**Background**

Research laboratories and service companies want to try a robot in rooms, doorways and work cells built for people. They need a full-size, two-legged humanoid robot with arms and five-fingered hands. A small robotics firm with its own precision machine shop will build it as a pilot series.

**Goals**

- Stand 1.6 to 1.8 m tall, and reach at least 600 mm from shoulder to fingertip.
- Walk at 1.5 m/s on level floors, crouch, and stand up again.
- Carry 3 kg in each hand, and hold it briefly at full reach.
- See ahead, see its own hands, and see the floor in front of its feet.
- Run for 2 hours on a charge from a 48 V supply that stays below 60 V d.c. when full.
- Let one person change the battery without tools.
- Have a stop on the body that cuts motor power even if one switching element sticks, while the computers stay on.

**Constraints**

- Mass: 65 kg at most.
- Pass an 800 mm clear doorway with the arms down.
- Hang from the laboratory's gantry by two shackles with 12 mm pins. Either shackle may have to catch a fall alone, at three times the robot's loaded weight.
- No cable may hang outside, where it could catch.
- Use indoors, dry, at 10 to 30 °C.
- Volume: 30 robots a year. This is a premium product: performance and easy repair come before price, but waste does not.
- The shop's mills have three axes, and there is no budget for moulds or dies.

**Design reasoning**

### What 61 kg asks of two legs

I budget 55 kg for the robot and 6 kg for its load: 61 kg, or 600 N. Masses of single limbs below are estimates. At 1.5 m/s it takes two 0.75 m steps a second, so the knee must fold about 60° in 0.2 s, or 300°/s.

### Where the drives go

| Choice | Alternative | Why the alternative loses |
|---|---|---|
| Strain-wave joint modules | 10:1 planetary gears | 186 N m at the knee asks 18.6 N m of the motor; at 80:1 it asks 2.3 |
| Hip pitch axes fall outward by 25° | Level axes | Roll axis 150 mm from the middle, not 130; standing on one leg takes 88 N m, not 76 |
| Knee module high in the thigh, with a link | Module on the knee axis | At least 1.3 kg sits 195 mm lower, and adds 0.16 kg m² about the hip |
| Two calf modules share both ankle axes | One module for each axis | One gives 76 N m peak; standing on the toes takes 103 |

### Twenty-six modules in four sizes

Sizes 17, 20, 25 and 32 are 62, 72, 87 and 112 mm across. In each, a frameless motor turns the gear, a crossed roller bearing carries the output, and a hollow shaft brings the output angle to the driver at the rear, and cables too in all but the knee and ankle modules. Gear seats have 0.01 mm of play, so gear sets are screwed in and can be changed.

| Axis (size, ratio) | Needed, N m | Rated / peak |
|---|---|---|
| Waist (25, 100) | loaded arms forward, 3.6 kg m² × 10 rad/s² = 36 | 47 / 157 |
| Neck (17, 50) | upright axis, 1.6 kg head: under 1 | 8 / 20 |
| Hip pitch (32, 100) | trunk bent 45°, 31 kg × 9.81 × 0.25 m = 76 on two hips | 96 / 330 each |
| Hip roll (25, 160) | one leg, 9.81 × (52 × 0.130 + 9 × 0.113) = 76 | 70 / 157 |
| Hip yaw (25, 100) | sole twisting on the floor, 600 × 0.8 × 0.065 = 31 | 47 / 157 |
| Knee (32, 80) | shank leaning 39°, 300 N × 0.227 m = 68; one leg 136 | 77 / 186 |
| Ankle pitch (two 20, 100) | weight on the toes, 600 × 0.172 = 103 | 56 / 152 |
| Ankle roll (same two) | weight on the sole's edge, 600 × 0.046 = 28 | 82 / 222 |
| Shoulder pitch (25, 100) | straight arm, 17 for the load + 13 for the arm = 30 | 47 / 157 |
| Shoulder roll (20, 100) | the same, sideways = 30 | 28 / 76 |
| Arm yaw (20, 50); elbow (17, 100) | forearm level = 14 | 17 / 50; 16 / 50 |
| Forearm roll (17, 50) | load 50 mm off the axis = 1.5 | 8 / 20 |
| Wrist (17, 50) | 3 × 9.81 × 0.126 = 4 | 8 / 20 |
| Each finger | a quarter of 29 N at 20 mm = 0.15 | 0.3 / 0.6 |
| Thumb swing and bend | close over the load | 0.3 / 0.6 |

Hip roll exceeds its rating on one leg, but in walking each leg carries about half the time: 76 × √0.5 = 54 N m.

### Hip brackets set the torque limit

At 330 N m, the hip yoke's weakest section, 44 × 8 mm, sees 330,000/469 = 700 MPa. Aluminium would yield, so the yoke is alloy steel, and even that is near its limit. The aluminium hip bracket's cheek twists at 3 × 330,000/(56 × 8²) = 276 MPa, close to its shear yield. Until a load test clears more, the controller should stop hip pitch at 200 N m, well above the need.

### A knee that pushes through a flat link

A 36 mm crank, an equal lever on the shank and a 195 mm link form a parallelogram, so the knee copies the crank. With the crank 62.5° above level when the leg is straight, the −5 to 130° range lies evenly about square. At both ends the link's lever is still 36 × cos 67.5° = 13.8 mm. Peak torque there puts 13.5 kN in the steel link: 13,500/(8 × 10) = 169 MPa beside the bushes in its eyes.

At the ankle, each rod carries 76/0.030 = 2.5 kN with the foot level and 76/(0.030 × cos 39°) = 3.3 kN at full pitch, on rod ends rated at 6.8 kN; the long rod buckles at π² × 210,000 × 191/245² = 6.6 kN. Full pitch and roll together shorten one crank's lever to about 12 mm, which would nearly double the rod's force, so the controller must cut torque there.

### Hands

Screw cylinders in the palm push the fingers, and a crossed link curls each tip. A servo swings the thumb. The 3 kg hangs in the closed hand. A fingertip pinch gives only about 4 N a finger.

### Materials for thirty a year

| Pieces | Material | Process, and what it asks |
|---|---|---|
| Module housings, caps, rotor shafts, size 32 output flange | 7075-T6 | turned in two chuckings, hole circles milled |
| Hollow shafts, other output flanges | 42CrMo4 | as above |
| Pelvis, torso, thigh, shank, arm and foot frames; hip and shoulder brackets; ankle cranks; wrist yoke | 7075-T6 | milled from few sides; most inside corners 7 mm, for a half-inch cutter |
| Hip, shoulder and elbow yokes, knee crank and link, ankle cross | 42CrMo4 | milled |
| Pins, heel shafts, ankle rods | 42CrMo4; knuckle pins stainless 303 | turned, or cut from ground bar |
| Computer tray, pack guards; finger links | 5052-H32; stainless 304 | laser cut, flat |
| Covers, palms, fingers | PA12 | powder printed, mostly painted 2.5 to 3.5 mm walls; no moulds |
| Windows, light bar | resin | printed |
| Soles, grip pads | rubber | cut from sheet |
| Driver and power boards | FR4 | six-layer boards |

Motors, gear sets, bearings, seals, finger cylinders, thumb servos, battery, contactor, computers, cameras and fans are bought.

### Power and cables

The 10 Ah pack, with 13 cells in series, slides into the back onto a floating socket. Eight fused branches run from driver to driver: two for each leg, one for each arm, and one each for waist and neck. They pass most joints through shafts with 8 or 17 mm bores; at the knee the cable runs beside the fork. The fuses add up to 102 A and the pack gives 60 A, so the controller must also cap the total.

The stop button has two break contacts. One drops the contactor, the other turns off the power board's transistors. The 12 V supply for the computers branches off ahead of both. Fans in the pelvis and thigh backs cool the hip and knee modules.

### Assembly and service

Modules are built on the bench. The pelvis takes the waist module, then the torso frame and head, then the legs and arms, with cables threaded on the way. Ankle rods are set by half turns and locked. The trunk's covers close last; most cover screws go in from behind. A module comes out as one unit.

### Check against the brief

The changes asked for below are not yet in the model that follows, and all of them hold up its release.

| Target | Verdict |
|---|---|
| Height 1.6 to 1.8 m | Met: 1,696 mm |
| Reach 600 mm | Met: about 665 mm |
| 65 kg | Budgeted at 55 kg, 10 kg under, but not shown: the masses of the model's pieces must be added up |
| 800 mm doorway | Met: about 600 mm with the arms 8° out |
| 1.5 m/s, crouching | To be tested; the knee gives 360°/s |
| 3 kg a hand | To be tested: in front every arm joint stays within its rating, sideways the shoulder exceeds its own by 2 N m; grip and hold time are unproven |
| Sight | Forehead, chest and downward cameras fitted; blind spots to be tested |
| 2 hours | To be tested: 468 Wh allows 234 W, of which electronics take about 58 W |
| Below 60 V | Met: 13 × 4.2 = 54.6 V |
| Battery without tools | Four thumb screws hold it; missed as drawn, since the lower two sit in notches with only 4 to 5 mm between their heads and the pack, too little for fingers. Their heads must be tall enough to grip behind the pack, and the guards' rounded lower corners must be squared to cover them; the grip is to be tested |
| Stop | Met in the circuit as drawn; to be tried on each robot with the timers asked for below |
| Gantry | 20 mm eyes take the pins; 1,800/(2 × 9 × 4.76) = 21 MPa at one eye; the guard's bending between the eye and its screws, 47 mm ahead, when one shackle holds the tilted robot, and the shackles' room beside the battery bay, are to be worked out, and then both tested under load |
| No outside cables | Missed at the hands: each thumb's thin lead crosses about 20 mm in the open. At each knee the cable lies between fork and cover, in a gap that is open to the rear; all others run inside. A hood over each thumb's lead and a guard behind each knee's cable must close both places; their room at full swing and fold is to be worked out |
| 10 to 30 °C | Motor heat to be tested |
| No moulds, three-axis mills | Met: covers are printed, and frames milled from few sides, with the pelvis tilted by 25° and the torso sides by 6° for their slanted seats |
| Cost | Not costed |

Three points stay open. There are no brakes: on lost supply the drivers short the windings, which only damps the fall. That fall could hurt someone, so the stop must first order a crouch and then cut both its paths through hardware timers, one for each; the delay, and how the robot settles once cut, are to be found on the gantry. A lost supply leaves no such time, so the robot needs a reserve supply that lasts for the crouch, or brakes; neither is in the model yet. Until one is, off the gantry people must keep out of its falling reach, and come in only to press the stop, at that risk. The covers stop the thigh at 13° and the arm at 6° inward. The pinch is weak. Whether that travel and that pinch suffice for the buyer's tasks has still to be asked.

design.py (build123d, millimetres) builds the pieces and their assembly, and ends with product, the parts list, where each made piece names the folder of its shop programs. Its other words: bodies: what moves as one, the first standing still; joins: how the copies of a body hold; joints: a tree, each at 0 in the pose drawn; loops: pins that close a linkage; couples: gears, screws, belts and cables; cables: drawn only; order: each copy with the way it comes from, and how far; show: about six seconds of the product at work; yearly: how many are made in a year; spec: the ratings, loads, sizes and flows of such a product; drives: what moves each axis; tools: tool points with their payload; balances: it walks, flies, swims or balances. Part 1 of 5:

FILE: design.py
"""It faces -y and its left side is +x. Trunk pieces share the heights above the floor; limb pieces are built about their joint."""
import math
from collections import defaultdict
from contextlib import contextmanager
from functools import cache
from itertools import accumulate
from types import SimpleNamespace as Sizes

from build123d import *


# ---- Skeleton
HIP_Z, HIP_CANT = 901, 25  # the hip pitch axes cross here and fall outward
HIP_OUT, HIP_UNDER = 150, 15  # hip roll axis: along the pitch axis, and below it
THIGH_IN, THIGH_DOWN = 17, 53  # hip yaw flange, from the roll axis
THIGH, SHANK, ANKLE_Z = 335, 361, 75  # yaw flange to knee, knee to ankle, ankle to sole
WAIST_Z, NECK_Z = 1050, 1428  # output faces of the waist and neck modules
SHOULDER_X, SHOULDER_Z, SHOULDER_RISE = 192, 1312, 6
UPPER_ARM, FOREARM, KNUCKLE = 232, 233, 126
SIDES = {"left": 1, "right": -1}
PAYLOAD = 3

# Angles of the stride, and the ranges, both from upright standing: + is forward, outward, bent or toes down
STRIDE = {"waist": -1, "neck": 23,
          "left hip pitch": 6.5, "left hip roll": -0.5, "left hip yaw": 0, "left knee": 4, "left ankle pitch": 2, "left ankle roll": -0.5,
          "right hip pitch": -24, "right hip roll": -1.5, "right hip yaw": 0, "right knee": 34, "right ankle pitch": -11, "right ankle roll": 0,
          "left shoulder pitch": -12, "left shoulder roll": 9.5, "left arm yaw": -8, "left elbow": 14, "left forearm roll": 0, "left wrist": 0,
          "right shoulder pitch": 2, "right shoulder roll": 2, "right arm yaw": 8, "right elbow": 31, "right forearm roll": 0, "right wrist": -10,
          "left fingers": 25, "left thumb swing": 80, "left thumb": 55, "right fingers": 22, "right thumb swing": 50, "right thumb": 50}
# A range is the joint's own. Toward the body the controller stops sooner: the thigh meets the hip ring at 13 and the arm its bezel at 6
RANGE = {"waist": (-90, 90), "neck": (-70, 70), "hip pitch": (-30, 120), "hip roll": (-20, 55), "hip yaw": (-50, 60), "knee": (-5, 130),
         "ankle pitch": (-39, 39), "ankle roll": (-15, 15), "shoulder pitch": (-160, 170), "shoulder roll": (-22, 140), "arm yaw": (-150, 150),
         "elbow": (-15, 131), "forearm roll": (-150, 150), "wrist": (-25, 25), "fingers": (0, 85), "thumb swing": (0, 90), "thumb": (0, 80)}

# ---- Fits and screws
FIT, SLIP, GLUE, LEAD_IN = 0.04, 0.12, 0.06, 0.3  # off a pilot, off a long case in its frame, in a bonded seat, chamfer
PRESS, SEAT, FLOAT = 0.02, 0.03, 0.3  # interference on a ground dowel in its reamed hole; play of a bearing's ring; end play of the floating one
TRUE, NIP = 0.01, 0.15  # H5/h4 play of each seat that centres a gear set; the gap that lets screws clamp a bearing's ring
# Cap screws are class 12.9 with thread lock, which also seals their holes. Metal is bonded to metal with anaerobic compound and plastics with epoxy,
# but the trims that sit on a module are set in silicone, and peel off for service
CLEAR = {2: 2.4, 2.5: 2.9, 3: 3.4, 4: 4.5, 5: 5.5, 6: 6.6}  # ISO 273 medium
SINK = {2: 4.4, 2.5: 5, 3: 6, 4: 8, 5: 10}  # counterbores
PITCH = {2: 0.4, 2.5: 0.45, 3: 0.5, 4: 0.7, 5: 0.8, 6: 1}
CAP_HEAD = {2: (3.8, 1.5), 2.5: (4.5, 2), 3: (5.5, 2.5), 4: (7, 3), 5: (8.5, 4), 6: (10, 5)}  # ISO 4762: head, key
TAPPING_D, TAPPING_PILOT, TAPPING_LONG = 2.9, 2.3, 13

# ---- Joint modules: four sizes of short-cup strain-wave drive; depths run back from the output face
# Bearings are (bore, outside, width); screws are (thread, length, count, bolt circle); the driver's phase holes are (diameter, pitch, radius)
SMALL_CORE = dict(core="small", tube=10, bore=8, front_bearing=(10, 15, 4), rear_bearing=(15, 21, 4), board_d=47, board_screws=(2, 5, 3, 42), rim_in=37, lead_hole=(5.2, 15),
                  ring_out=(21, 14), board_turn=90, socket=(7.3, -12), phase_holes=(1.15, 4.6, 16), thermistor=(14.25, -5.25), spare_socket=(18, -2))
LARGE_CORE = dict(core="large", tube=20, bore=17, front_bearing=(20, 27, 4), rear_bearing=(25, 32, 4), board_d=62, board_screws=(2.5, 6, 3, 55), rim_in=49, lead_hole=(6.2, 20.5),
                  ring_out=(32, 24.5), board_turn=-90, socket=(11.3, -15.6), phase_holes=(2.15, 6.4, 22), thermistor=(17.5, -8), spare_socket=(25.5, -2))
MODULE_SIZES = {
    17: dict(SMALL_CORE, od=62, case_d=62, head_d=39, head_t=4.5, pilot=18, bearing=(25, 41, 8), track=33, seal_d=45, hub_t=2.5, disc_t=1.5, rim_d=48, plate_t=6,
             spline_d=60, spline_w=5, cup_d=43.2, cup_len=12.5, boss_d=27.2, boss_t=2.5, hub_d=30,
             stator=(35, 50, 8), end_turns=4, stator_rim=1.6, rotor_bore=26, dowel=8, rear_turn=45, stack_turn=0,
             link_screws=(3, 8, 6, 32), cup_screws=(3, 12, 4, 19), wave_screws=(2.5, 8, 3, 21), stack_screws=(2.5, 30, 6, 54), rear_screws=(3, 16, 4, 55)),
    20: dict(SMALL_CORE, od=72, case_d=72, head_d=48, head_t=4.5, pilot=22, bearing=(30, 55, 10), track=42.5, seal_d=55, hub_t=2.5, disc_t=1.5, rim_d=48, plate_t=7,
             spline_d=70, spline_w=6, cup_d=50.8, cup_len=14, boss_d=32, boss_t=2.5, hub_d=33,
             stator=(41, 58, 8), end_turns=4, stator_rim=1.8, rotor_bore=31, dowel=8, rear_turn=0, stack_turn=30,
             link_screws=(4, 8, 6, 40), cup_screws=(3, 12, 6, 24), wave_screws=(2.5, 8, 3, 23), stack_screws=(3, 35, 6, 63), rear_screws=(3, 12, 6, 64)),
    25: dict(LARGE_CORE, od=87, case_d=87, head_d=58, head_t=5.5, pilot=32, bearing=(40, 85, 10), track=62, seal_d=66, hub_t=3, disc_t=2, rim_d=68, plate_t=8,
             spline_d=85, spline_w=7, cup_d=63.5, cup_len=17, boss_d=40, boss_t=3, hub_d=44,
             stator=(51, 70, 10), end_turns=5, stator_rim=2, rotor_bore=40, dowel=10, rear_turn=0, stack_turn=15,
             link_screws=(4, 10, 8, 50), cup_screws=(4, 16, 6, 31), wave_screws=(3, 10, 3, 33), stack_screws=(3, 40, 12, 76), rear_screws=(4, 16, 6, 78)),
    32: dict(LARGE_CORE, od=112, case_d=94, head_d=80, head_t=4, pilot=32, bearing=(60, 90, 13), track=75, seal_d=88, hub_t=4, disc_t=2, rim_d=62, plate_t=8,
             spline_d=110, spline_w=9, cup_d=81.3, cup_len=22, boss_d=52, boss_t=3, hub_d=55,
             stator=(63, 85, 13), end_turns=5.5, stator_rim=2.2, rotor_bore=51, dowel=12, rear_turn=45, stack_turn=0,
             link_screws=(5, 12, 8, 50), cup_screws=(5, 16, 8, 36), wave_screws=(3, 12, 4, 40), stack_screws=(4, 45, 6, 100), rear_screws=(2.5, 8, 4, 89.5)),
}
PILOT_H, DOWEL_OUT, CLAMP_TOP, SEAL_W, CUP_WALL, AIR_GAP = 4, 3.5, 0.7, 3, 0.5, 0.6  # the pilot enters before the dowel does
FOOT_FLANGE, MOUNT_SCREW, MOUNT_DOWEL = 8, 55, (4, 10)  # size 32 is held by a flange at its middle, with two dowels and long screws from the front
BOARD_T, SENSOR_ROOM, FIN = 1.6, 1.9, (1.5, 1, 3)  # cooling grooves: width, depth, pitch
LEAD_GROOVE, RING_STEP = (7, 2.5), 0.6  # width and depth; the output's magnet ring stops on this step of the shaft


def module_sizes(size):
    m = Sizes(size=size, flanged=size == 32, bolted=size == 25, **MODULE_SIZES[size])  # bolted: the screws pass through the output bearing's outer ring
    m.bearing_top = m.head_t + 2
    m.bearing_low = m.bearing_top + m.bearing[2]
    m.flange_low = m.bearing_low - m.hub_t - NIP
    m.cup_top = m.bearing_low + m.disc_t
    m.gear_low = m.cup_top + m.cup_len
    m.spline_top = m.gear_low - m.spline_w
    m.shaft_top = m.gear_low - 1
    m.stack_top = m.gear_low + 2 + m.end_turns
    m.stack_low = m.stack_top + m.stator[2]
    m.cap_top = m.stack_low + m.end_turns + 1
    m.case_low = m.cap_top + 1
    m.rear = m.case_low + 3
    m.ring_top = m.rear + 2.4
    m.board_top = m.rear + 6
    m.lip = m.track + 2
    m.stack_seat = CLAMP_TOP + m.stack_screws[0] + 0.2
    m.link_floor = m.plate_t - m.link_screws[0] - 0.2  # what is left of a bracket under the screws' heads
    m.rear_floor = {17: m.plate_t, 32: 0}.get(size, m.plate_t - m.rear_screws[0] - 0.2)
    return m


SMALL, STOUT, MEDIUM, LARGE = map(module_sizes, MODULE_SIZES)
# What each pairing of module and ratio gives at the joint: rated N m, peak N m for a moment, degrees a second
RATING = {(17, 100): (16, 50, 430), (17, 50): (8, 20, 860), (20, 100): (28, 76, 390), (20, 50): (17, 50, 780), (25, 100): (47, 157, 336), (25, 160): (70, 157, 210),
          (32, 100): (96, 330, 288), (32, 80): (77, 186, 360)}

# ---- Brackets between the modules
ARM_FACE, SHOULDER_FACE, HIP_FACE = 29, 28, 33  # output face of a crosswise module from the limb's middle
HIP_FLANGE, SHOULDER_FLANGE = 97.5, 53  # pitch flanges: from the hips' crossing; from the shoulder's centre
SHOULDER_YOKE, ELBOW_YOKE, WRIST_YOKE = 60, 43, 38  # from the joint's axis down to the next flange
# Yokes: neck is a half width, eye the radius round each flange, and root the fillet inside the angle, which a bull-nosed cutter leaves
ARM_YOKE = Sizes(m=SMALL, face=ARM_FACE, base=6, cheek=6, neck=12, eye=20, root=0, tab=31.5, way=6.5, way_top=13, cover_at=3)
MID_YOKE = Sizes(**vars(ARM_YOKE) | dict(neck=15, eye=22, root=0.762))  # the elbow's
TOP_YOKE = Sizes(m=STOUT, face=SHOULDER_FACE, base=8, cheek=8, neck=18, eye=27, root=3.048, tab=31.5, way=6.5, way_top=15, cover_at=4)  # the shoulder's
HIP_YOKE = Sizes(m=MEDIUM, face=HIP_FACE, base=8, cheek=10, neck=27, eye=37, root=2.286, tab=40, way=10, way_top=22, cover_at=4.5)
TAB_HALF, TAB_BOLTS = 11, (-6.5, 6.5)  # the tab that takes a yoke's cover
HIP_DISC, SHOULDER_DISC, RING_D = 33, 30, {17: 62, 20: 72, 25: 88}
BAR_FOOT, BAR_RIB, BAR_WAY = 44, 10, (6.5, 44, 24.5)  # the foot's height; the cable way: its width, and its ends from the joint
ELBOW_BAR, FOREARM_BAR = (0.5, 21.5, 16), (-12, 12, 12)  # front, back and the rib's back; the upper arm's stands back, to let the forearm fold
COVER_SCREW, FRAME_R = (3, 10), 7  # FRAME_R: inside corners, for a half-inch cutter

# ---- Pelvis and torso frame
PELVIS_RING, PELVIS_WALL, PELVIS_POST = 58, 11, (46, 58, 32)  # posts: inner and outer x, half depth
PELVIS_SIDE = [(32, 985, 0), (32, 946, 12), (58, 906, 25), (58, 857, 25), (20, 822, 0)]
WAIST_PLATE, WAIST_BOLTS = (58, 46, 20), [(x, y) for x in (-52, 52) for y in (-20, 20)]
BASE_T, SIDE_X, SIDE_T, SIDE_Y, SIDE_TOP_Y, SIDE_BEND = 10, 64, 6, 70, 36, 1296
SIDE_BOLTS, NECK_BOLTS, SIDE_DOWELS, FRAME_DOWEL = (-52, 0, 52), (-22, 22), (-26, 26), (3, 8)
SIDE_WINDOW, FAN_Z, FAN = (38, 1166, 1240), 1122, (50, 10, 40)  # FAN: side, thickness, hole spacing
LEG_FAN, LEG_FANS = (40, 10, 32), {"thigh": (6, 65, -101), "pelvis": (0, 78, 905)}  # they blow in through the backs of these covers, over the knee and hip modules
TRAY_T, TRAY_Z, TRAY_BOLTS = 3.04, (1072, 1290), (1085, 1265)
COMPUTER, COMPUTER_BOLTS, COMPUTER_Z = (110, 42, 86), [(x, z) for x in (-45, 45) for z in (-33, 33)], (1118, 1210)
CAMERA, CAMERA_BOLTS, CHEST_CAMERA_Z, HEAD_CAMERA_Z = (90, 25, 25), (-22.5, 22.5), 1275, 1621
FACE_CAMERA, FACE_TILT, WEDGE_T, WEDGE_BOLTS = (-52, 1552), 45, 6, [(-6, 1548), (6, 1548)]  # behind the visor, looking down at the hands and the next step
IMU, IMU_Y, IMU_BOLTS = (40, 24, 12), 50, (-15, 15)
PACK, PACK_Y, PACK_Z, PACK_NOTCH = (130, 80, 220), 76, 1204, 24  # the pack's size, its front face, its middle, and the notch at each lower ear
PACK_EARS = [(s * x, z) for x, z in ((45, 1328), (54, 1106)) for s in (-1, 1)]
BAY_BACK, BAY_TOP, BAY_PLAY, BAY_TAB_Y, BAY_BOLTS, STOP_Z = 126, 1358, 0.6, 58, (1120, 1250), 1338
SOCKET, SOCKET_Z, SOCKET_PINS, SOCKET_BOLTS, SOCKET_SEAT, SOCKET_FLOAT = (32, 18, 14), 1130, (-8, 8), (-21, 21), 71, 0.5
CONTACTOR, CONTACTOR_Z, CONTACTOR_BOLTS = (40, 34, 30), 1272, (-25, 25)
# A guard on each side of the pack takes a fall to the frame, and has an eye for the gantry's sling: y, z and corner radius
GUARD_SIDE, GUARD_T, GUARD_EYE = [(49, 1095, 4), (164, 1095, 24), (164, 1345, 30), (124, 1380, 18), (86, 1380, 18), (86, 1330, 30), (49, 1290, 8)], 4.76, (105, 1360, 20)
GUARD_BOLTS, GUARD_WINDOWS = (1104, 1185, 1280), [(y, z) for y in ((74, 100), (120, 146)) for z in ((1120, 1198), (1214, 1292))]
POWER_BOARD, POWER_HOLES, POWER_Z, POWER_POST = (120, 84), [(x, y) for x in (-55, 55) for y in (-37, 37)], 1198, 12
POWER_SOCKETS = {"battery": (0, -35), "left hip": (28, -36), "right hip": (-28, -36), "left knee": (44, -36), "right knee": (-44, -36), "left arm": (35, 36), "right arm": (-35, 36),
                 "waist": (18, 36), "neck": (-18, 36), "stop": (0, 36), "coil": (0, 28), "logic": (-48, 16), "CAN": (0, 17), "motion computer": (-50, 2), "graphics computer": (50, 2),
                 "left fan": (54, -12), "right fan": (-54, -12)}
HEAD_POST, CAMERA_SPACER, CAMERA_WAY, SLEEVE_FLOOR = (23, 29), 13, (9.5, 12.5), 3  # CAMERA_WAY: for its plug, and the sleeve round that
LAMP, LAMP_Z = (30, 2, 8), 1241  # behind the light bar

# ---- Knee: a crank in the thigh, an equal lever on the shank and a flat link make a parallelogram in one plane
KNEE_DRIVE_Z, KNEE_DRIVE_X, KNEE_CRANK, KNEE_LEAD = 140, 18, 36, 62.5  # KNEE_LEAD: the crank above level, leg straight
KNEE_BUSH, LINK_BUSH, LINK_EYE, LINK_BAR, LINK_PLAY = (16, 18, 12, 24), (14, 16, 10), 12, 12, 0.5  # bore, outside, length, flange
THIGH_PLATE, THIGH_RING, KNEE_RING, THIGH_WAY, CRADLE = 14, 50, 60, -81, (-100, -182)  # CRADLE: where its walls begin, and where they are at full width
FORK_X, PRONG, FORK_CROTCH, THIGH_BACK, CHANNEL = (-36, 26), 11, 50, 21, (7, 6, -204)  # CHANNEL: flanges, web, upper end
PRONG_SIDE = [(THIGH_BACK, -16, 16), (-16, -16, 16), (-16, 9, 16), (-1, 21, 14), (-1, 41, 14), (-20, 62, 20)]  # swept back, to let the lever pass
KNEE_HUB, KNEE_NECK, KNEE_LEVER_X, SHANK_HALF = 15.5, 48, -8, 26
KNEE_LOCK, PIN_HEAD, LINK_SCREW, LINK_WASHER = (4, 16, 3), 2, (6, 10), (6.4, 18, 1.6)  # a screw across each pin: thread, length, wall under its head

# ---- Ankle: two modules in the calf push the heel
CALF_Z, CALF_Y, CALF_FACE, CALF_R, CALF_WAY, ANKLE_CRANK = (116, 192), 3, 30, 40.5, (-25, 7), 30  # CALF_WAY: y and diameter of the cable's hole
ANKLE_END = Sizes(thread=6, ball=12.7, eye=18, wide=6.75, stand=7, stud=6, reach=30, shank=10, collar=8, seat=10, rod=7.9, engaged=8.5, threaded=15.5, nut=(10, 3))
STEM, ANKLE_FORK, ANKLE_BOSS, ANKLE_CROTCH, CROSS = (13, 11), (14, 22), 13, 27, (25.8, 25.8, 22)
PITCH_BUSH, ROLL_BUSH, ROLL_PIN = (15, 17, 9, 23), (8, 10, 7.5, 15), 45  # bore, outside, length, flange
FOOT_POST, FOOT_BASE, HEEL_SHAFT, HEEL_COLLAR = (10, 14, 22), (22, -26, 38), 12, (15, 3)
FOOT_BOLTS = [(x, y) for x in (-15, 15) for y in (-18, 28)]
SOLE_T, FOOT_PLATE_T, FOOT_POCKET = 6, 8, [(18, -40, 8), (18, -158, 8)]
FOOT_PLAN = [(43, 64, 36), (41, -40, 200), (47, -105, 120), (44, -172, 26)]
SHOE_BOLTS = [(x, y) for x in (-30, 30) for y in (-120, -70)] + [(0, 53)]

# ---- Hand: a screw cylinder pushes each finger, and a crossed link curls its tip
FINGERS = {"index": -27, "middle": -9, "ring": 9, "little": 27}
FINGER_W, FINGER_CHEEK, KNUCKLE_X, PHALANX = 14, 2.6, -3, 38
FINGER_LEVER, LEVER_LEAD, LINK_ROOT, TIP_LEVER, LINK_T = 8.5, 42.5, (-5, 5), (4.7, 5.2), 1.52  # LEVER_LEAD: above level, finger straight
CYLINDER, CYLINDER_AT, CYLINDER_PIN, CYLINDER_ROD, CYLINDER_SWING = (11, 12, 36), (7.4, 48), 33, 23.5, 1.2  # it swings on a pin so far above its nose
KNUCKLE_PIN, LINK_PIN, HAND_PIN_LONG, PLAY = 3, 2, 76, 0.25  # every printed hole has this play, which the pins' silicone fills
GRIP_PAD, THUMB_PIVOT = (11, 8, 1.5), (-104, -99.5)  # THUMB_PIVOT: the arm that takes the thumb's load past the servo
PHALANX_SIDE = [(-4, 4, 4), (-4, -8, 3), (-7, -14, 4), (-7, -27, 3), (-5, -31, 3), (-5, -43, 5), (5, -43, 5), (5, -37, 2), (7, -33, 4), (7, -8, 5), (4, -2, 0), (4, 4, 4)]
TIP_SIDE = [(-6.5, -5.5, 1), (-6.5, -19, 10), (-12, -32, 4), (-3, -38, 5), (6.5, -20, 22), (6.5, -5.5, 1)]
THUMB_SIDE = [(-4, 4, 4), (-4, -8, 3), (-7, -14, 4), (-6, -29, 10), (-13, -42, 4), (-4, -49, 5), (8, -29, 20), (7, -8, 5), (4, -2, 0), (4, 4, 4)]
THUMB_AXIS, THUMB_Z, THUMB_SLANT, THUMB_KNUCKLE, THUMB_LEAD = (-11, -22), -70, 28, (42, -101), (-9, -18, -55)
SERVO, SERVO_AXIS, SERVO_SHAFT = (11, 22, 22), 6, (4, 3.5)  # the shaft has a flat
HAND_BACK_X, HAND_BACK_TOP, HAND_SCREWS = 8.6, -54, [(-8, -61), (11, -61)]

WALL, THIN, SEAM, BOND = 3, 2.5, 0.6, 0.12
INLAY, BOSS_D, WELL_D, BOSS_FLOOR, SPIGOT = 1.5, 9, 6.2, 3, (6, 1.5)  # SPIGOT: on each boss where two halves meet
# Rows: height, half width, front, back, fullness (2 is an ellipse)
HELMET_ROWS, HELMET_CROWN = [(1461, 40, -58, 45, 2.2), (1476, 55, -79, 63, 2.2), (1502, 72, -94, 83, 2.2), (1535, 84, -99, 97, 2.2), (1568, 88, -99, 104, 2.2),
                             (1595, 86, -96, 104, 2.2)], 102
SLEEVE_ROWS = [(1422, 37, -38, 37, 2), (1440, 37, -37, 37, 2), (1458, 42, -43, 42, 2), (1482, 50, -54, 52, 2)]
COLLAR_ROWS = [(1356, 62, -73, 58, 2.8), (1380, 59, -63, 54, 2.7), (1404, 51, -48, 46, 2.3), (1421, 37, -38, 37, 2)]
CHEST_ROWS = [(1090, 104, -104, 104, 3.4), (1150, 110, -111, 114, 3.4), (1230, 119, -114, 120, 3.2), (1290, 124, -106, 116, 3), (1340, 125, -86, 102, 2.8),
              (1375, 116, -62, 80, 2.6), (1396, 88, -42, 58, 2.3), (1410, 36, -22, 30, 2)]
BELLY_ROWS = [(999, 73, -70, 70, 2.2), (1020, 74, -71, 71, 2.2), (1035, 80, -77, 77, 2.3), (1046, 94, -94, 94, 2.8), (1065, 101, -102, 102, 3.2), (1089.5, 104, -104, 104, 3.4)]
PELVIS_ROWS = [(783, 34, -14, 14, 2.3), (790, 52, -36, 36, 2.3), (805, 72, -56, 56, 2.3), (830, 96, -74, 74, 2.3), (870, 118, -86, 86, 2.3), (910, 122, -87, 87, 2.3),
               (940, 112, -83, 83, 2.3), (970, 95, -77, 77, 2.3), (998, 77, -70, 70, 2.3)]
POD_ROWS = [(91, 76, -75, 75, 2, 0), (115, 68, -70, 70, 2.3, 6), (150, 54.5, -62, 62, 2.8, 14), (175, 46.5, -58, 58, 2.9, 15), (192, 31, -45, 45, 2.6, 15),
            (202, 9, -16, 16, 2.2, 15)]  # along the hip pitch axis
HIP_CAP_ROWS, HIP_CAP_ROOM, HIP_CAP_ARC = [(-52.7, 54, -54, 54, 2, -17), (-32, 66, -59, 59, 2.6, -13), (-10, 70, -63, 63, 3, -11), (2, 69, -64, 64, 3, -11)], (55.4, 64.5, 2.8), 47
SKIRT_EDGE = [(-6, -46), (-30, -20), (-48, -20), (-74, -47)]  # x and z, from the roll axis
THIGH_ROWS = [(-338, 55, -58.5, 24, 3.2), (-290, 59, -62, 28, 2.9), (-255, 64, -67, 35, 2.7), (-215, 70, -73, 53, 2.6), (-170, 75, -78, 71, 2.7), (-120, 75, -78, 76, 2.6),
              (-65, 65, -67, 68, 2.3), (-30, 57, -57, 58, 2.1), (-9, 54, -54, 54, 2)]
SHANK_ROWS = [(-366, 34, -36, 24, 2.8, 0, 2.8), (-320, 34, -35, 26, 2.8, 0, 2.8), (-260, 39, -39, 35, 2.8, 0, 2.8), (-195, 51, -47, 56, 2.8, 0, 3),
              (-145, 58, -51, 63, 2.7, 0, 3.3), (-112, 61, -54, 53, 2.7, 0, 3.6), (-75, 61, -56, 34.5, 2.7, 0, 3.3), (-35, 56, -54, 40, 3, 0, 2.8), (0, 50.5, -52, 52, 3.2, 0, 3.2)]
KNEE_R, KNEE_DISC, KNEE_FOLD = 52, 30, 24  # the backs of thigh and calf lie inside this angle from the knee
CAP_ROWS = [(-63.5, 43, -43.5, 43, 2), (-35, 44, -45, 48, 2.3), (0, 44, -46, 50, 3)]
SHOULDER_R, SHOULDER_DRUM = 49.5, (-27.3, 34.4)  # the drum lies between the yoke and the back of the bracket
SHOULDER_ROWS = [(-52.4, 52, -46, 49, 2.4, -7), (-30, 51.5, -45, 49, 2.5, -4), (-9, 49.5, -45, 49, 2.6, 0), (0, 49.5, -45, 49, 2.6, 0)]
UPPER_ARM_ROWS = [(-212, 27.5, -24, 27, 3), (-186, 28, -30, 31, 3), (-165, 37.5, -38, 38, 2.3), (-140, 42, -42, 42, 2), (-71.5, 42, -42, 42, 2)]
ELBOW_ROWS = [(-51.5, 35.5, -36, 36, 2), (-40, 37, -41, 41, 2.6), (-20, 38.5, -42, 42, 3.4), (0, 39, -42, 42, 4)]
CUFF_ROWS = [(-212, 27.5, -25, 25, 3), (-196, 31, -31, 31, 2.5), (-178, 35.5, -35.5, 35.5, 2), (-140, 35.5, -35.5, 35.5, 2)]
PALM_ROWS = [(-130, 16, -40, 40, 4), (-100, 18, -40, 40, 4), (-74, 19, -38.5, 38.5, 3.7), (-58, 20, -26, 26, 2.6), (-48, 20, -20, 20, 2)]
SHOE_ROWS = [(-180, 20, -54, -58), (-160, 20, -43, -57), (-130, 21, -30, -56), (-90, 21, -13, -53), (-52, 21, 2, -49), (0, 22, 4, -46), (36, 22, -2, -44),
             (68, 20, -24, -50)]  # y, half width and height of the instep, height at the flank
SHOE_FLANK, SHOE_OPENING, SHOE_WELT = 52, [(36, 45, 20), (36, -52, 26)], -59
ELBOW_DRUM, WRIST_DRUM, FOREARM_D, ELBOW_OPEN, WRIST_OPEN, CHEEK_Y = 36, 35, 71, 42, 62, 29.2
WRIST_COVER, WRIST_BRIDGE = (33, 44, 40, 7, 24), (31.5, 33, 13)  # cheek radius, depth, half width, edge, chin radius; half depth, half width, corner
ARM_RING, FOREARM_RING, WRIST_RING, THIGH_BAND = (84, 64, 71), (70, 52, 58), (43, 45.2, 47.8), (107, 0.7, 8.5)  # diameter, top, underside
HIP_RING_AT, HIP_RING_LEAN, HIP_RING_END, HIP_AIR = (58, 880), 18, 90, (9, 0, 12, 128)  # HIP_AIR: holes in its web, which let the fan's air into the pod
BEZEL_X, BEZEL_RING = 98, [(150, 92), (146, 80), (134, 74), (132, 69), (124, 67), (122, 61), (112, 59), (110, 54.5)]  # diameter, distance from the shoulder's centre
# Half outlines of windows and panels as seen from the front: x, z and a corner radius
VISOR = [(30, 1595, 110), (85, 1576, 12), (76, 1516, 75), (27, 1471, 60)]
FOREHEAD = [(54, 1640, 19), (54, 1601, 19)]
PANEL = [(92, 1291, 24), (92, 1170, 300), (90, 1085, 0)]
TOP_SLOT = [(66, 1297, 0), (47, 1260, 10)]
LOW_SLOT = [(56, 1146, 12), (81, 1083, 0)]
HANDLE = [(54, 1120, 12), (66, 1094, 3)]
LIGHT_BAR = [(17, 1237.5, 3), (17, 1230.5, 3)]
BELLY_SLOT = [(33, 1066, 1), (27, 1056, 3)]
WAIST_V = [(110, 1014, 0), (80, 994, 0), (50, 974, 60), (15, 938, 14)]
WAIST_TAB = [(33, 977, 1), (29, 968, 3)]
PELVIS_CREASE = [(38, 946), (27, 898), (18, 850), (15, 815)]
NECK_CREASE, POD_SEAM, SHOULDER_FACET = [(13, 1459), (21, 1446), (25, 1424)], [(2, 66), (20, 46), (31, 24), (34, 2)], [(-50, 36, 1), (-50, -6, 1), (-22, 36, 1)]
THIGH_STRIP = [(23.5, -118, 14), (23, -345, 0)]
STRIP_PAD = [(18, -124, 10), (17, -313, 7)]
KNEECAP = [(70, 60, 0), (70, -17, 0), (44, -17, 8), (33, -76, 26)]
SHIN_ARCH = [(24, -343, 14), (27, -370, 0)]
ELBOW_PAD = [(24, -151, 4), (18, -179, 5)]
# Outlines as seen from the side: y, z and a corner radius
VISOR_EDGE = [(-63, 1492), (-45.5, 1514), (-38.5, 1533), (-35, 1572)]  # where it ends at the temples, square
CUFF_EDGE = [(-40, -146, 0), (-29, -146, 3), (-21, -174, 6), (40, -174, 0)]
ELBOW_SCOOP = [(-3, -212), (-3, -180), (-46, -140)]
BEZEL = [(66, 1400, 0), (84, 1300, 70), (70, 1258, 60), (26, 1220, 50)]
SHOULDER_NOTCH = [(-24, 4, 2), (-3, 4, 2), (-6, 30, 2)]
THIGH_EDGE, KNEE_TRIM = [(-80, -337, 0), (-42, -332, 30), (-18, -316, 30), (0, -315, 0)], 7
THIGH_FACET = [(4, -48, 0), (-26, -62, 20), (-57, -132, 60), (-57, -204, 200), (-42, -296, 6), (4, -296, 0)]
THIGH_NOTCH = [(-56, -24, 0), (-40, -56, 4), (-12, -24, 0)]
SHIN_FACET = [(16, -108, 0), (-8, -126, 20), (-35, -148, 18), (-29, -215, 200), (-22, -330, 6), (16, -330, 0)]
BROW_SEAM, KNEE_SEAM, TOE_SEAM, GROOVE = [(-40, 1574), (-20, 1571), (2, 1571)], 13, -158, (1.6, 0.8)  # KNEE_SEAM: under the trim; GROOVE: width, depth
EAR, GRILLES, GRILLE_PITCH, GRILLE_SLOT = (-22, 1528, 5), [(1103, 1141), (1174, 1208)], 7, 3.2
CHEST_PROPS = [(x, z) for x in (-56, 56) for z in (1112, 1240)]  # they pass a knock on the chest to the tray
CHEST_RIB = ((-120, -91), (1080, 1104))  # y and z of the thick edge behind the handle
SHIN_SPLIT, CALF_SLOT, CALF_END, CALF_SHIELD = 10, (30, -150), -322, (35.5, 37.5, -234)  # CALF_SHIELD: a wall between the lower driver and the long rod
# Cover screws, all from behind: (x, z) where the halves meet, and (x, z, y of the frame's face) where the back holds the frame
POSTS = {
    "helmet": ([(-72, 1606), (72, 1606), (0, 1672)], [(0, z, -HEAD_POST[0]) for z in (1520, 1580)]),
    "chest": ([(s * x, z) for s in (-1, 1) for x, z in ((95, 1158), (84, 1240), (66, 1387))], [(x, 1373.5, SIDE_TOP_Y) for x in (-52, 52)]),
    "belly": ([(s * x, z) for s in (-1, 1) for x, z in ((84, 1074), (58, 1014))], [(x, WAIST_Z + BASE_T / 2, SIDE_Y) for x in (-40, 40)]),
    "pelvis": ([(0, 802), (-67, 964), (67, 964)], [(x, 958, PELVIS_POST[2]) for x in (-52, 52)]),
    "pod": ([(-15, 76), (8, 54)], [(x, z, MEDIUM.rear - HIP_FACE + MEDIUM.plate_t) for x, z in ((-22, 47), (-38, 10))]),
    "thigh": ([(-51, -50), (51, -50), (-50, -248), (50, -248)], [(0, -MEDIUM.rear - 4, THIGH_RING), (FORK_X[0] + 5, -246, THIGH_BACK)]),
    "shank": ([(-47, -77), (47, -77), (-21, -275), (21, -275)], [(0, -sum(CALF_Z) / 2, CALF_R + CALF_Y), (0, -295, STEM[1])]),
    "shoulder": ([(-10, 41), (32, -26)], [(-48, z, STOUT.rear - SHOULDER_FACE + STOUT.plate_t) for z in (14, 24)]),
    "cap": ([(-32, -56), (32, -56)], [(x, TOP_YOKE.cover_at - SHOULDER_YOKE, TOP_YOKE.tab) for x in TAB_BOLTS]),
    "upper arm": ([(24, -134), (12, -160)], [(-17.5, z, ELBOW_BAR[2]) for z in (-145, -168)]),
    "elbow": ([(-27, -38), (27, -38)], [(x, ARM_YOKE.cover_at - ELBOW_YOKE, ARM_YOKE.tab) for x in TAB_BOLTS]),
    "cuff": ([(20, -183), (0, -190)], [(-17.5, z, FOREARM_BAR[2]) for z in (-180, -192)]),
    "wrist": ([(-25.5, -32.5), (25.5, -32.5)], [(x, ARM_YOKE.cover_at - WRIST_YOKE, ARM_YOKE.tab) for x in TAB_BOLTS]),
}


# ======== Shaping

def outline(corners):
    """A face through corners (x, y) or (x, y, radius)."""
    points, runs = [Vector(c[0], c[1]) for c in corners], []
    for k, (point, corner) in enumerate(zip(points, corners)):
        back, on = (points[k - 1] - point).normalized(), (points[(k + 1) % len(points)] - point).normalized()
        half = math.radians(back.get_angle(on)) / 2
        radius = corner[2] if len(corner) > 2 and half < 1.57 else 0
        run = radius / math.tan(half)
        runs.append((point + back * run, point + (back + on).normalized() * (radius / math.sin(half) - radius), point + on * run) if radius else (point,))
    edges = []
    for this, following in zip(runs, runs[1:] + runs[:1]):
        edges += [Edge.make_three_point_arc(*this)] if len(this) == 3 else []
        edges += [Edge.make_line(this[-1], following[0])] if (following[0] - this[-1]).length > 1e-6 else []
    face = Face(Wire(edges))
    return face if face.normal_at().Z > 0 else -face


def both_sides(half):
    """The corners of a symmetric outline, from those of its +x half."""
    return [*half, *((-x, *rest) for x, *rest in reversed(half) if x)]


def strip(points, width=GROOVE[0]):
    """A narrow face along a line of points."""
    points = [Vector(p) for p in points]
    sides = [(points[min(k + 1, len(points) - 1)] - points[max(k - 1, 0)]).normalized().rotate(Axis.Z, 90) * width / 2 for k in range(len(points))]
    return outline([(c.X, c.Y) for c in [*(p + s for p, s in zip(points, sides)), *(p - s for p, s in zip(points[::-1], sides[::-1]))]])


def inset(face, by):
    return Face(face.outer_wire().offset_2d(-by))


def prism(face, axis, start, end):
    """A flat shape drawn in (x, y), (x, z) or (y, z), from start to end along the third axis."""
    plane = {"z": Plane.XY.offset(start), "y": Plane.XZ.offset(-start), "x": Plane.YZ.offset(start)}[axis]
    return Solid.extrude(plane * face, Vector(*((end - start) * (a == axis) for a in "xyz")))


def block(x, y, z):
    return Solid.make_box(abs(x[1] - x[0]), abs(y[1] - y[0]), abs(z[1] - z[0]), Plane((min(x), min(y), min(z))))


def rod(d, start, end):
    way = Vector(end) - Vector(start)
    return Solid.make_cylinder(d / 2, way.length, Plane(start, z_dir=way))


def lathe_profile(steps):
    """The half section in XZ through steps (diameter, depth below z = 0) or (diameter, depth, chamfer)."""
    points, corners = [Vector(s[0] / 2, -s[1]) for s in steps], []
    for k, (point, step) in enumerate(zip(points, steps)):
        near = (points[k - 1], points[(k + 1) % len(points)])
        corners += [point + (p - point).normalized() * step[2] for p in near] if len(step) > 2 else [point]
    return Plane.XZ * outline([(c.X, c.Y) for c in corners])


def ring_profile(bore, d, top, low, *edge):
    """A plain ring; edge is the chamfer of its outside."""
    return lathe_profile([(bore, top), (d, top, *edge), (d, low, *edge), (bore, low)])


def eye(centre, radius, left, right):
    """The two corners of a round eye whose flanks run down to the points left and right."""
    corners = []
    for point, turn in ((right, 1), (left, -1)):
        ray = Vector(centre) - Vector(point[:2])
        flank = ray.rotate(Axis.Z, -turn * math.degrees(math.asin(radius / ray.length)))
        corners.append((point[0] + flank.X * (centre[1] + radius - point[1]) / flank.Y, centre[1] + radius, radius))
    return corners


def lobe(centre, radius, half, level, foot):
    """An eye on a neck that is 2 x half wide from the foot up to that level."""
    left, right = (-half, level, FRAME_R), (half, level, FRAME_R)
    return outline([(-half, foot), (half, foot), right, *eye(centre, radius, left, right), left])


def lever(hub, boss, length):
    """A round hub at the origin and a round boss at y = length, joined by tangents."""
    lean = math.asin((hub - boss) / length)
    low, top = hub * math.tan(math.pi / 4 + lean / 2), boss * math.tan(math.pi / 4 - lean / 2)
    return outline([(-low, -hub, hub), (low, -hub, hub), (top, length + boss, boss), (-top, length + boss, boss)])


def turned(corners, angle):
    """Corners turned about the origin."""
    return [(*tuple(Vector(x, y).rotate(Axis.Z, angle))[:2], *rest) for x, y, *rest in corners]


def disc(radius, centre=(0, 0)):
    return Face(Wire.make_circle(radius, Plane((*centre, 0))))


def oblong(x, y, radius=0):
    return outline([(x[0], y[0], radius), (x[1], y[0], radius), (x[1], y[1], radius), (x[0], y[1], radius)])


def polar(radius, angle):
    """A point at that angle from straight down, toward +x."""
    return radius * math.sin(math.radians(angle)), -radius * math.cos(math.radians(angle))


def cut(*shapes):
    add(list(shapes), mode=Mode.SUBTRACT)


def keep(shape):
    add(shape, mode=Mode.INTERSECT)


def circle_of(screws, turn=0):
    """The places of a ring of screws (thread, length, count, bolt circle)."""
    return [Rot(0, 0, turn + 360 * k / screws[2]) * Pos(screws[3] / 2, 0) for k in range(screws[2])]


def drill(places, d, depth, above=0):
    """Holes down the z axes of the places, in the part that is being built."""
    add([place * rod(d, (0, 0, above), (0, 0, -depth)) for place in places], mode=Mode.SUBTRACT)


def tap(places, d, reach):
    """Blind threads for screws that reach so far in: tapped two pitches further, and drilled two more."""
    full, core = reach + 2 * PITCH[d], d - PITCH[d]
    hole = Solid.revolve(lathe_profile([(0, 0), (d, 0), (d, full), (core, full), (core, full + 2 * PITCH[d]), (0, full + 2 * PITCH[d] + 0.3 * core)]), 360, Axis.Z)
    add([place * hole for place in places], mode=Mode.SUBTRACT)


def lead_in(places, d):
    """Chamfers the mouths of holes that run down the z axes of the places."""
    mouth = Solid.revolve(lathe_profile([(0, 0), (d + 2 * LEAD_IN, 0), (d - 2 * LEAD_IN, 2 * LEAD_IN), (0, 2 * LEAD_IN)]), 360, Axis.Z)
    add([place * mouth for place in places], mode=Mode.SUBTRACT)


def ream(places, d, depth):
    """Holes for a dowel, bush or pilot that goes in from above."""
    drill(places, d, depth)
    lead_in(places, d)


def sink(places, d, depth, above=0):
    """Counterbored holes for cap screws, through a plate of that depth."""
    drill(places, CLEAR[d], depth)
    drill(places, SINK[d], d + 0.2, above)


def down(depth):
    return Pos(0, 0, -depth)


def facing(point, way):
    """A place at that point whose z axis points that way."""
    return Plane(point, z_dir=way).location


OVER, FAR = Rot(180, 0, 0), 200
X, Y, Z = Vector(1, 0, 0), Vector(0, 1, 0), Vector(0, 0, 1)


def section(z, half, front, back, n_front, shift=0, n_back=None):
    """A closed curve at height z, widest at y = 0."""
    points = []
    for k in range(24):
        c, s = -math.sin(k * math.pi / 12), math.cos(k * math.pi / 12)
        n = n_back if n_back and s > 0 else n_front
        reach = (abs(c) ** n + abs(s) ** n) ** (-1 / n)
        points.append(Vector(shift + half * reach * c, (back if s > 0 else -front) * reach * s, z))
    return Wire([Edge.make_spline(points, periodic=True, parameters=list(range(25)))])


def evenly(rows):
    """Rows at even steps, on curves that pass through the given ones and never overshoot them."""
    steps = [math.hypot(b[0] - a[0], max(abs(v - u) for u, v in zip(a[1:4], b[1:4]))) for a, b in zip(rows, rows[1:])]
    rates = [[(v - u) / h for u, v in zip(a, b)] for a, b, h in zip(rows, rows[1:], steps)]
    slopes = [rates[0], *([2 * p * q / (p + q) if p * q > 0 else 0 for p, q in zip(a, b)] for a, b in zip(rates, rates[1:])), rates[-1]]
    marks, count, out = [0, *accumulate(steps)], min(max(round(sum(steps) / 12), 12), 24), []
    for i in range(count):
        run = i * marks[-1] / (count - 1)
        k = max(j for j in range(len(steps)) if marks[j] <= run)
        t, h = (run - marks[k]) / steps[k], steps[k]
        out.append([(1 + 2 * t) * (1 - t) ** 2 * a + t * (1 - t) ** 2 * h * p + t * t * (3 - 2 * t) * b + t * t * (t - 1) * h * q
                    for a, b, p, q in zip(rows[k], rows[k + 1], slopes[k], slopes[k + 1])])
    return out


def crowned(rows, height, n=2, across="x"):
    """Rows closed by a dome of that height; with n over 2, by a barrel that stays full across the named axis."""
    z, half, front, back, *rest = rows[-1]
    extra = []
    for angle in map(math.radians, (15, 30, 45, 58, 70, 82)):
        slim, full = math.cos(angle), (1 - math.sin(angle) ** n) ** (1 / n)
        wide, deep = (full, slim) if across == "x" else (slim, full)
        extra.append((z + height * math.sin(angle), half * wide, front * deep, back * deep, *rest))
    return [*rows, *extra]


def lofted(rows, wall=0, closed=(False, False)):
    """The smooth solid through rows; with a wall, the room inside it, which runs past the ends that aren't closed."""
    rows = evenly(rows)
    if wall:
        inner = []
        for k, row in enumerate(rows):
            a, b = rows[max(k - 1, 0)], rows[min(k + 1, len(rows) - 1)]
            leans = [math.atan2(abs(b[i]) - abs(a[i]), b[0] - a[0]) for i in (1, 2, 3)]
            rise = wall * sum(map(math.sin, leans)) / 3
            sides = [math.copysign(abs(row[i]) - (wall - rise * math.sin(lean)) / math.cos(lean), row[i]) for i, lean in zip((1, 2, 3), leans)]
            inner.append([row[0] + rise, *sides, *row[4:]])
        for end, near, way in ((0, 1, -1), (-1, -2, 1)):
            if not closed[end]:
                share = (rows[end][0] + way - inner[near][0]) / (inner[end][0] - inner[near][0])
                inner[end] = [a + (b - a) * share for a, b in zip(inner[near], inner[end])]
        rows = inner
    return Solid.make_loft([section(*row) for row in rows])


# ======== Standard parts

@cache
def make_cap_screw(d, length):
    """ISO 4762."""
    head, key = CAP_HEAD[d]
    with BuildPart() as screw:
        revolve(lathe_profile([(0, -d), (head, -d), (head, 0), (d, 0), (d, length), (0, length)]), Axis.Z)
        with BuildSketch(Plane.XY.offset(d)):
            RegularPolygon(key / 2, 6, major_radius=False)
        extrude(amount=-0.55 * d, mode=Mode.SUBTRACT)
    return screw.part


@cache
def make_tapping_screw():
    """ISO 7049 pan head, ST2.9."""
    with BuildPart() as screw:
        revolve(lathe_profile([(0, -2.4), (5.5, -2.4, 1), (5.5, 0), (TAPPING_D, 0), (TAPPING_D, TAPPING_LONG - 2.3), (0.6, TAPPING_LONG), (0, TAPPING_LONG)]), Axis.Z)
        with Locations((0, 0, 2.4)):
            Box(3, 0.7, 2.8, mode=Mode.SUBTRACT)
            Box(0.7, 3, 2.8, mode=Mode.SUBTRACT)
    return screw.part


@cache
def make_dowel(d, length):
    """ISO 2338."""
    with BuildPart() as pin:
        revolve(lathe_profile([(0, -length), (d, -length, d / 10), (d, 0, d / 10), (0, 0)]), Axis.Z)
    return pin.part


def make_ball_ring(size, outer):
    """One ring of a sealed ball bearing, standing on z = 0."""
    bore, d, width = size
    parting = bore + 0.32 * (d - bore)
    seat, track = (d, parting + 0.2) if outer else (bore, parting)
    with BuildPart() as ring:
        revolve(lathe_profile([(seat, -width, 0.15), (track, -width), (track, 0), (seat, 0, 0.15)]), Axis.Z)
    return ring.part


# ======== Joint modules, each piece about the middle of the output face

def link_places(m):
    """The output's holes: first the dowel's, at +y, then the screws'; the place at -y is left to the cable."""
    return [p for k, p in enumerate(circle_of(m.link_screws, 90)) if 2 * k != m.link_screws[2]]


def cup_places(m):
    return circle_of(m.cup_screws, 90 + 180 / m.cup_screws[2])


def cup_dowels(m):
    return circle_of((0, 0, 2, m.cup_screws[3]), 90)


MOUNT_DOWELS = circle_of((0, 0, 2, LARGE.stack_screws[3]), 15)


def stack_places(m):
    """The holes through clamp ring, gear housing and circular spline: the module's own screws, and those that mount size 32."""
    return circle_of(m.stack_screws, m.stack_turn), circle_of(m.stack_screws, 30) if m.flanged else []


def make_output_flange(m):
    seat, c, (screw, long, *_) = m.bearing[0] - TRUE, LEAD_IN, m.cup_screws
    reach, back_ = m.flange_low - (m.cup_top + m.boss_t - long), down(m.flange_low)
    with BuildPart() as flange:
        revolve(lathe_profile([(m.tube, -PILOT_H, 0.8), (m.pilot - FIT, -PILOT_H, 0.5), (m.pilot - FIT, 0), (m.head_d, 0, c), (m.head_d, m.head_t, 0.5), (seat + 3, m.head_t),
                               (seat + 3, m.bearing_top), (seat, m.bearing_top), (seat, m.flange_low, 0.5), (m.tube, m.flange_low, c)]), Axis.Z)
        dowel, *screws = link_places(m)
        if m.flanged:
            tap(screws, m.link_screws[0], m.link_screws[1] - m.link_floor)
        else:
            drill(screws, m.link_screws[0], m.head_t)
        drill([dowel], m.link_screws[0] - PRESS, m.flange_low if m.flanged else m.head_t)
        tap([back_ * p * OVER for p in cup_places(m)], screw, reach)
        drill([back_ * p * OVER for p in cup_dowels(m)], screw - PRESS, reach + 1)
    return flange.part


def make_hollow_shaft(m):
    """Its hub centres in the output bearing and clamps it; it takes the output angle and the cables to the rear, and the rotor's front bearing floats on it."""
    hub, disc, step, journal, nose = m.bearing[0] - TRUE, m.bearing[0] + 4, m.tube + 2 - FIT, m.tube - TRUE, m.tube - RING_STEP
    top, shoulder, end, c = m.bearing_low - m.hub_t, m.shaft_top - FLOAT, m.board_top - 0.5, LEAD_IN
    with BuildPart() as shaft:
        revolve(lathe_profile([(m.bore, top, 0.8), (hub, top, c), (hub, m.bearing_low), (disc, m.bearing_low, c), (disc, m.cup_top, c), (step, m.cup_top), (step, shoulder, c),
                               (journal, shoulder), (journal, m.ring_top), (nose, m.ring_top), (nose, end, c / 2), (m.bore, end, c)]), Axis.Z)
        drill([down(top) * p for p in cup_places(m)], CLEAR[m.cup_screws[0]], m.cup_top - top)
        drill([down(top) * p for p in cup_dowels(m)], m.cup_screws[0] + PRESS, m.cup_top - top)
    return shaft.part


def make_clamp_ring(m):
    """Holds the output bearing's outer ring, on which it centres, and the lip seal."""
    lip, seat, floor, c = m.lip, m.bearing[1] + FIT, m.head_t + 0.5, LEAD_IN
    with BuildPart() as ring:
        revolve(lathe_profile([(m.seal_d, CLAMP_TOP, c), (m.od, CLAMP_TOP, 0.5), (m.od, m.bearing_top + 1, c), (seat, m.bearing_top + 1, c), (seat, m.bearing_top),
                               (lip, m.bearing_top), (lip, floor), (m.seal_d, floor)]), Axis.Z)
        sink([down(CLAMP_TOP) * p for p in sum(stack_places(m), [])], m.stack_screws[0], m.bearing_low)
    return ring.part


def make_gear_housing(m):
    seat, spigot, top, room, c = m.bearing[1] + TRUE, m.spline_d + TRUE, m.bearing_low - 2 if m.bolted else m.bearing_top + 1 + NIP, m.cup_d + 2.8, LEAD_IN
    with BuildPart() as housing:
        revolve(lathe_profile([(seat, top, c), (m.od, top, c), (m.od, m.spline_top + 2, c), (spigot, m.spline_top + 2, c), (spigot, m.spline_top),
                               (room, m.spline_top, c), (room, m.cup_top), (m.lip, m.cup_top), (m.lip, m.bearing_low), (seat, m.bearing_low)]), Axis.Z)
        drill(sum(stack_places(m), []), CLEAR[m.stack_screws[0]], m.spline_top)
    return housing.part

def make_motor_housing(m):
    top, seat, rim, c = m.gear_low - 2, m.stator[1] + GLUE, m.stator[1] - 2 * m.stator_rim + 0.4, LEAD_IN
    width, depth, pitch = FIN
    waist = [(m.od, m.gear_low + FOOT_FLANGE, c), (m.case_d - SLIP, m.gear_low + FOOT_FLANGE), (m.case_d - SLIP, m.case_low, 0.5)] if m.flanged else [(m.od, m.case_low, c)]
    with BuildPart() as housing:
        revolve(lathe_profile([(m.spline_d + FIT, top, c), (m.od, top, c), *waist, (seat, m.case_low, c), (seat, m.stack_top), (rim, m.stack_top), (rim, m.gear_low, c),
                               (m.spline_d + FIT, m.gear_low)]), Axis.Z)
        own, mounting = stack_places(m)
        if m.flanged:
            drill(own, m.stack_screws[0], m.gear_low + FOOT_FLANGE)
            drill(mounting, CLEAR[m.stack_screws[0]], m.gear_low + FOOT_FLANGE)
            drill(MOUNT_DOWELS, MOUNT_DOWEL[0] - PRESS, m.gear_low + FOOT_FLANGE)
        else:
            tap([down(m.gear_low) * p for p in own], m.stack_screws[0], m.stack_seat + m.stack_screws[1] - m.gear_low)
            for at in (m.gear_low + 1 + k * pitch for k in range(3)):
                revolve(lathe_profile([(m.od - 2 * depth, at), (m.od + 2, at), (m.od + 2, at + width), (m.od - 2 * depth, at + width)]), Axis.Z, mode=Mode.SUBTRACT)
        tap([down(m.case_low) * p * OVER for p in circle_of(m.rear_screws, m.rear_turn)], m.rear_screws[0], m.rear_screws[1] - 3 - m.rear_floor)
    return housing.part


def make_rotor_shaft(m):
    front, journal, seat, c = m.front_bearing[1] - TRUE, m.rear_bearing[0] - SEAT, m.rotor_bore - GLUE, LEAD_IN
    bore, end, low = m.tube + 1, m.rear + 2, m.shaft_top + m.front_bearing[2]
    with BuildPart() as shaft:
        revolve(lathe_profile([(front, m.shaft_top, c), (m.hub_d - TRUE, m.shaft_top, c), (m.hub_d - TRUE, m.stack_top - 2, c), (seat, m.stack_top - 2), (seat, m.stack_low + 2, 0.5),
                               (journal + 1.6, m.stack_low + 2), (journal + 1.6, m.cap_top), (journal, m.cap_top), (journal, end, c), (bore, end), (bore, low + 0.5),
                               (front - 2, low + 0.5), (front - 2, low), (front, low)]), Axis.Z)
        tap([down(m.shaft_top) * p for p in circle_of(m.wave_screws)], m.wave_screws[0], m.wave_screws[1] - (m.spline_w - 2.5))
    return shaft.part


def make_rear_cap(m):
    """Carries the rotor's rear bearing, and the driver on a rim that is also the module's pilot."""
    seat, spigot, floor, c = m.rear_bearing[1] + SEAT, m.stator[1], m.rear + 1, LEAD_IN
    (lead_d, lead), (wide, deep) = m.lead_hole, LEAD_GROOVE
    with BuildPart() as cap:
        revolve(lathe_profile([(seat, m.cap_top, c), (spigot, m.cap_top, c), (spigot, m.case_low), (m.case_d - SLIP, m.case_low, c), (m.case_d - SLIP, m.rear, c), (m.rim_d - FIT, m.rear),
                               (m.rim_d - FIT, m.board_top, 0.5), (m.rim_in, m.board_top, 0.8), (m.rim_in, floor), (seat - 2, floor), (seat - 2, m.rear), (seat, m.rear)]), Axis.Z)
        drill([down(m.case_low) * p for p in circle_of(m.rear_screws, m.rear_turn)], CLEAR[m.rear_screws[0]], 3)
        drill([Pos(0, lead, -m.cap_top)], lead_d, 5)  # phase leads and thermistor, potted in it with silicone
        cut(prism(oblong((-wide / 2, wide / 2), (lead - wide / 2, m.stator[0] / 2 + 4.8), wide / 2), "z", -m.cap_top - deep, -m.cap_top))  # takes them past the rotor
        tap([down(m.board_top) * p * OVER for p in circle_of(m.board_screws, m.board_turn)], m.board_screws[0], m.board_screws[1] - BOARD_T)
    return cap.part


def make_driver_board(m):
    with BuildPart() as board:
        with BuildSketch():
            Circle(m.board_d / 2)
            Circle(m.bore / 2 + 0.5, mode=Mode.SUBTRACT)
        extrude(amount=BOARD_T)
        drill(circle_of(m.board_screws, -m.board_turn), m.board_screws[0] + 0.2, 0, BOARD_T)
        drill([Pos(k * m.phase_holes[1], -m.phase_holes[2]) for k in (-1, 0, 1)], m.phase_holes[0], 0, BOARD_T)
    return board.part


def make_roller_ring(m, outer):
    """One ring of the crossed roller bearing."""
    (bore, d, width), top, low, c = m.bearing, m.bearing_top, m.bearing_low, LEAD_IN
    mid, track, roller = (top + low) / 2, m.track, 0.26 * width
    steps = ([(track + 0.5, top), (d, top, c), (d, low, c), (track + 0.5, low), (track + 0.5, mid + roller), (track + 0.5 + 2 * roller, mid), (track + 0.5, mid - roller)] if outer else
             [(bore, top, c), (track, top), (track, mid - roller), (track + 2 * roller, mid), (track, mid + roller), (track, low), (bore, low, c)])
    with BuildPart() as ring:
        revolve(lathe_profile(steps), Axis.Z)
        if outer and m.bolted:
            drill(stack_places(m)[0], CLEAR[m.stack_screws[0]], low)
    return ring.part


def make_lip_seal(m):
    # Drawn as fitted: free, its lip is 0.6 narrower and its case 0.2 wider
    top, low = m.head_t + 0.5 - SEAL_W, m.head_t + 0.5
    with BuildPart() as seal:
        revolve(lathe_profile([(m.seal_d, top), (m.seal_d, low), (m.seal_d - 2, low), (m.seal_d - 2, top + 0.8), (m.head_d + 2.6, top + 0.8), (m.head_d + 1, low - 0.8),
                               (m.head_d, low - 1.3), (m.head_d + 1.6, top)]), Axis.Z)
    return seal.part


def make_circular_spline(m):
    with BuildPart() as spline:
        revolve(ring_profile(m.cup_d + 0.2, m.spline_d, m.spline_top, m.gear_low, 0.2), Axis.Z)
        drill(sum(stack_places(m), []), CLEAR[m.stack_screws[0]], m.gear_low)
    return spline.part


def make_flexspline(m):
    floor, inside = m.cup_top + m.boss_t, m.cup_d - 2 * CUP_WALL
    with BuildPart() as cup:
        revolve(lathe_profile([(m.tube + 2, m.cup_top), (m.boss_d, m.cup_top), (m.boss_d, floor - CUP_WALL), (m.cup_d, floor - CUP_WALL), (m.cup_d, m.gear_low), (inside, m.gear_low),
                               (inside, floor), (m.tube + 2, floor)]), Axis.Z)
        drill(cup_places(m), CLEAR[m.cup_screws[0]], floor)
        drill(cup_dowels(m), m.cup_screws[0] + PRESS, floor)
    return cup.part


def make_wave_generator(m):
    d, bore, dish = m.cup_d - 2 * CUP_WALL - 0.2, m.front_bearing[1] - 2, m.spline_top + 1.5
    with BuildPart() as cam:
        revolve(lathe_profile([(bore, dish), (m.hub_d, dish), (m.hub_d, m.spline_top), (d, m.spline_top), (d, m.gear_low), (m.hub_d, m.gear_low), (m.hub_d, m.shaft_top),
                               (bore, m.shaft_top)]), Axis.Z)
        drill(circle_of(m.wave_screws), CLEAR[m.wave_screws[0]], m.gear_low)
    return cam.part


def make_stator(m):
    """The lamination stack with its end windings."""
    bore, d, _ = m.stator
    inner, outer, top, low = bore + 2.6, d - 2 * m.stator_rim, m.stack_top - m.end_turns, m.stack_low + m.end_turns
    with BuildPart() as stator:
        revolve(lathe_profile([(bore, m.stack_top), (inner, m.stack_top), (inner, top), (outer, top), (outer, m.stack_top), (d, m.stack_top), (d, m.stack_low),
                               (outer, m.stack_low), (outer, low), (inner, low, 1.2), (inner, m.stack_low), (bore, m.stack_low)]), Axis.Z)
    return stator.part


def make_rotor(m):
    with BuildPart() as rotor:
        revolve(ring_profile(m.rotor_bore, m.stator[0] - 2 * AIR_GAP, m.stack_top - 2, m.stack_low + 2), Axis.Z)
    return rotor.part


def make_rotor_magnet(m):
    """A narrow magnet track on a steel cup, which stops on the rear bearing and keeps most of its field from the output's sensor."""
    bore, d, low = m.rear_bearing[0], m.ring_out[0], m.board_top - SENSOR_ROOM
    with BuildPart() as ring:
        revolve(lathe_profile([(bore, m.rear), (bore + 2, m.rear), (bore + 2, m.rear + 1.4), (d, m.rear + 1.4), (d, low), (d - 3, low), (d - 3, m.rear + 2), (bore, m.rear + 2)]), Axis.Z)
    return ring.part


def make_output_magnet(m):
    """Stops on the hollow shaft's step. The driver subtracts what is left of the rotor's field, whose angle it knows."""
    with BuildPart() as ring:
        revolve(ring_profile(m.tube - RING_STEP + SEAT, m.ring_out[1], m.ring_top, m.board_top - SENSOR_ROOM), Axis.Z)
    return ring.part


def make_cable_bush(m):
    """Lines the driver's hole, and is narrower than the shaft, so that the cable stays off both edges; the board's top is z = 0."""
    with BuildPart() as bush:
        revolve(lathe_profile([(m.bore - 1, -0.8, 0.5), (m.bore + 2.5, -0.8), (m.bore + 2.5, 0), (m.bore + 1, 0), (m.bore + 1, BOARD_T), (m.bore - 1, BOARD_T, 0.3)]), Axis.Z)
    return bush.part


# ======== Frames. An angle piece has its base on z = 0 and its cheek toward -y

def link_holes(m, place, depth):
    """Pilot, dowel and screw holes in a plate that lies on an output face at that place."""
    dowel, *screws = link_places(m)
    ream([place * OVER], m.pilot, depth)
    ream([place * dowel * OVER], m.link_screws[0] + PRESS, depth)
    sink([place * Pos(0, 0, m.plate_t) * p for p in screws], m.link_screws[0], m.plate_t, depth - m.plate_t)


def rear_places(m, without=None):
    return [down(m.rear) * p for k, p in enumerate(circle_of(m.rear_screws, m.rear_turn)) if k != without]


def rear_holes(m, place, depth, room=None, without=None, sunk=True, bore=ream):
    """Pilot bore and screw holes in a plate behind the module at that place."""
    bore([place * down(m.rear)], m.rim_d, room or depth)
    screws = [place * p for p in rear_places(m, without)]
    drill(screws, CLEAR[m.rear_screws[0]], m.plate_t)
    if sunk and m.rear_floor < m.plate_t:
        drill([p * down(m.rear_floor) for p in screws], SINK[m.rear_screws[0]], depth - m.rear_floor)


def cover_holes(key, frame=Location(), which=slice(None)):
    """The threads for a cover's screws, in a piece that stands at frame in the cover's coordinates."""
    tap([frame.inverse() * facing((x, y, z), Y) for x, z, y in POSTS[key][1][which]], COVER_SCREW[0], COVER_SCREW[1] - BOSS_FLOOR)


def cable_way(width, corner, height):
    """A slot from the pilot, through the base and round the corner, up the cheek."""
    cut(prism(oblong((-width / 2, width / 2), (corner - width, 0)), "z", -1, height[0]),
        prism(oblong((-width / 2, width / 2), (-width, height[1]), width / 2), "y", corner - 1, corner + height[2]))


def behind(m):
    """Where a module stands whose rear face lies under z = 0."""
    return down(m.rear) * OVER


def crosswise(face, height, x=0):
    """Where a module stands whose rear lies on a cheek."""
    return Pos(x, face, height) * Rot(-90, 0, 0)


def yoke_hub(yoke, drop, x=0):
    """Where the output flange stands that a yoke's cheek is screwed to."""
    return Pos(x, -yoke.face, drop) * Rot(90, 0, 0)


def make_yoke(yoke, drop, x=0):
    """Joins the output of a crosswise module to the output of the next one, along the limb."""
    corner, top, nose = -yoke.face - yoke.cheek, yoke.base + yoke.root, [(-TAB_HALF, -yoke.tab), (TAB_HALF, -yoke.tab)]
    with BuildPart() as piece:
        add(prism(lobe((0, 0), yoke.eye, yoke.neck, 3 - yoke.face, corner), "z", 0, top))
        add(Rot(0, 0, 180) * prism(outline([*nose, *eye((0, 0), yoke.eye, *nose)]), "z", 0, yoke.base))  # tab for the cover
        cut(prism(oblong((-yoke.face, FAR), (yoke.base, FAR), yoke.root), "x", -FAR, FAR))
        add(prism(lobe((x, drop), yoke.eye, yoke.neck, top + 4, 0), "y", corner, -yoke.face))
        link_holes(yoke.m, Location(), yoke.base)
        link_holes(yoke.m, yoke_hub(yoke, drop, x), yoke.cheek)
        cable_way(yoke.way, corner, (top, yoke.way_top, yoke.cheek))
        tap([facing((at, yoke.tab, yoke.cover_at), Y) for at in TAB_BOLTS], COVER_SCREW[0], COVER_SCREW[1] - BOSS_FLOOR)
    return piece.part
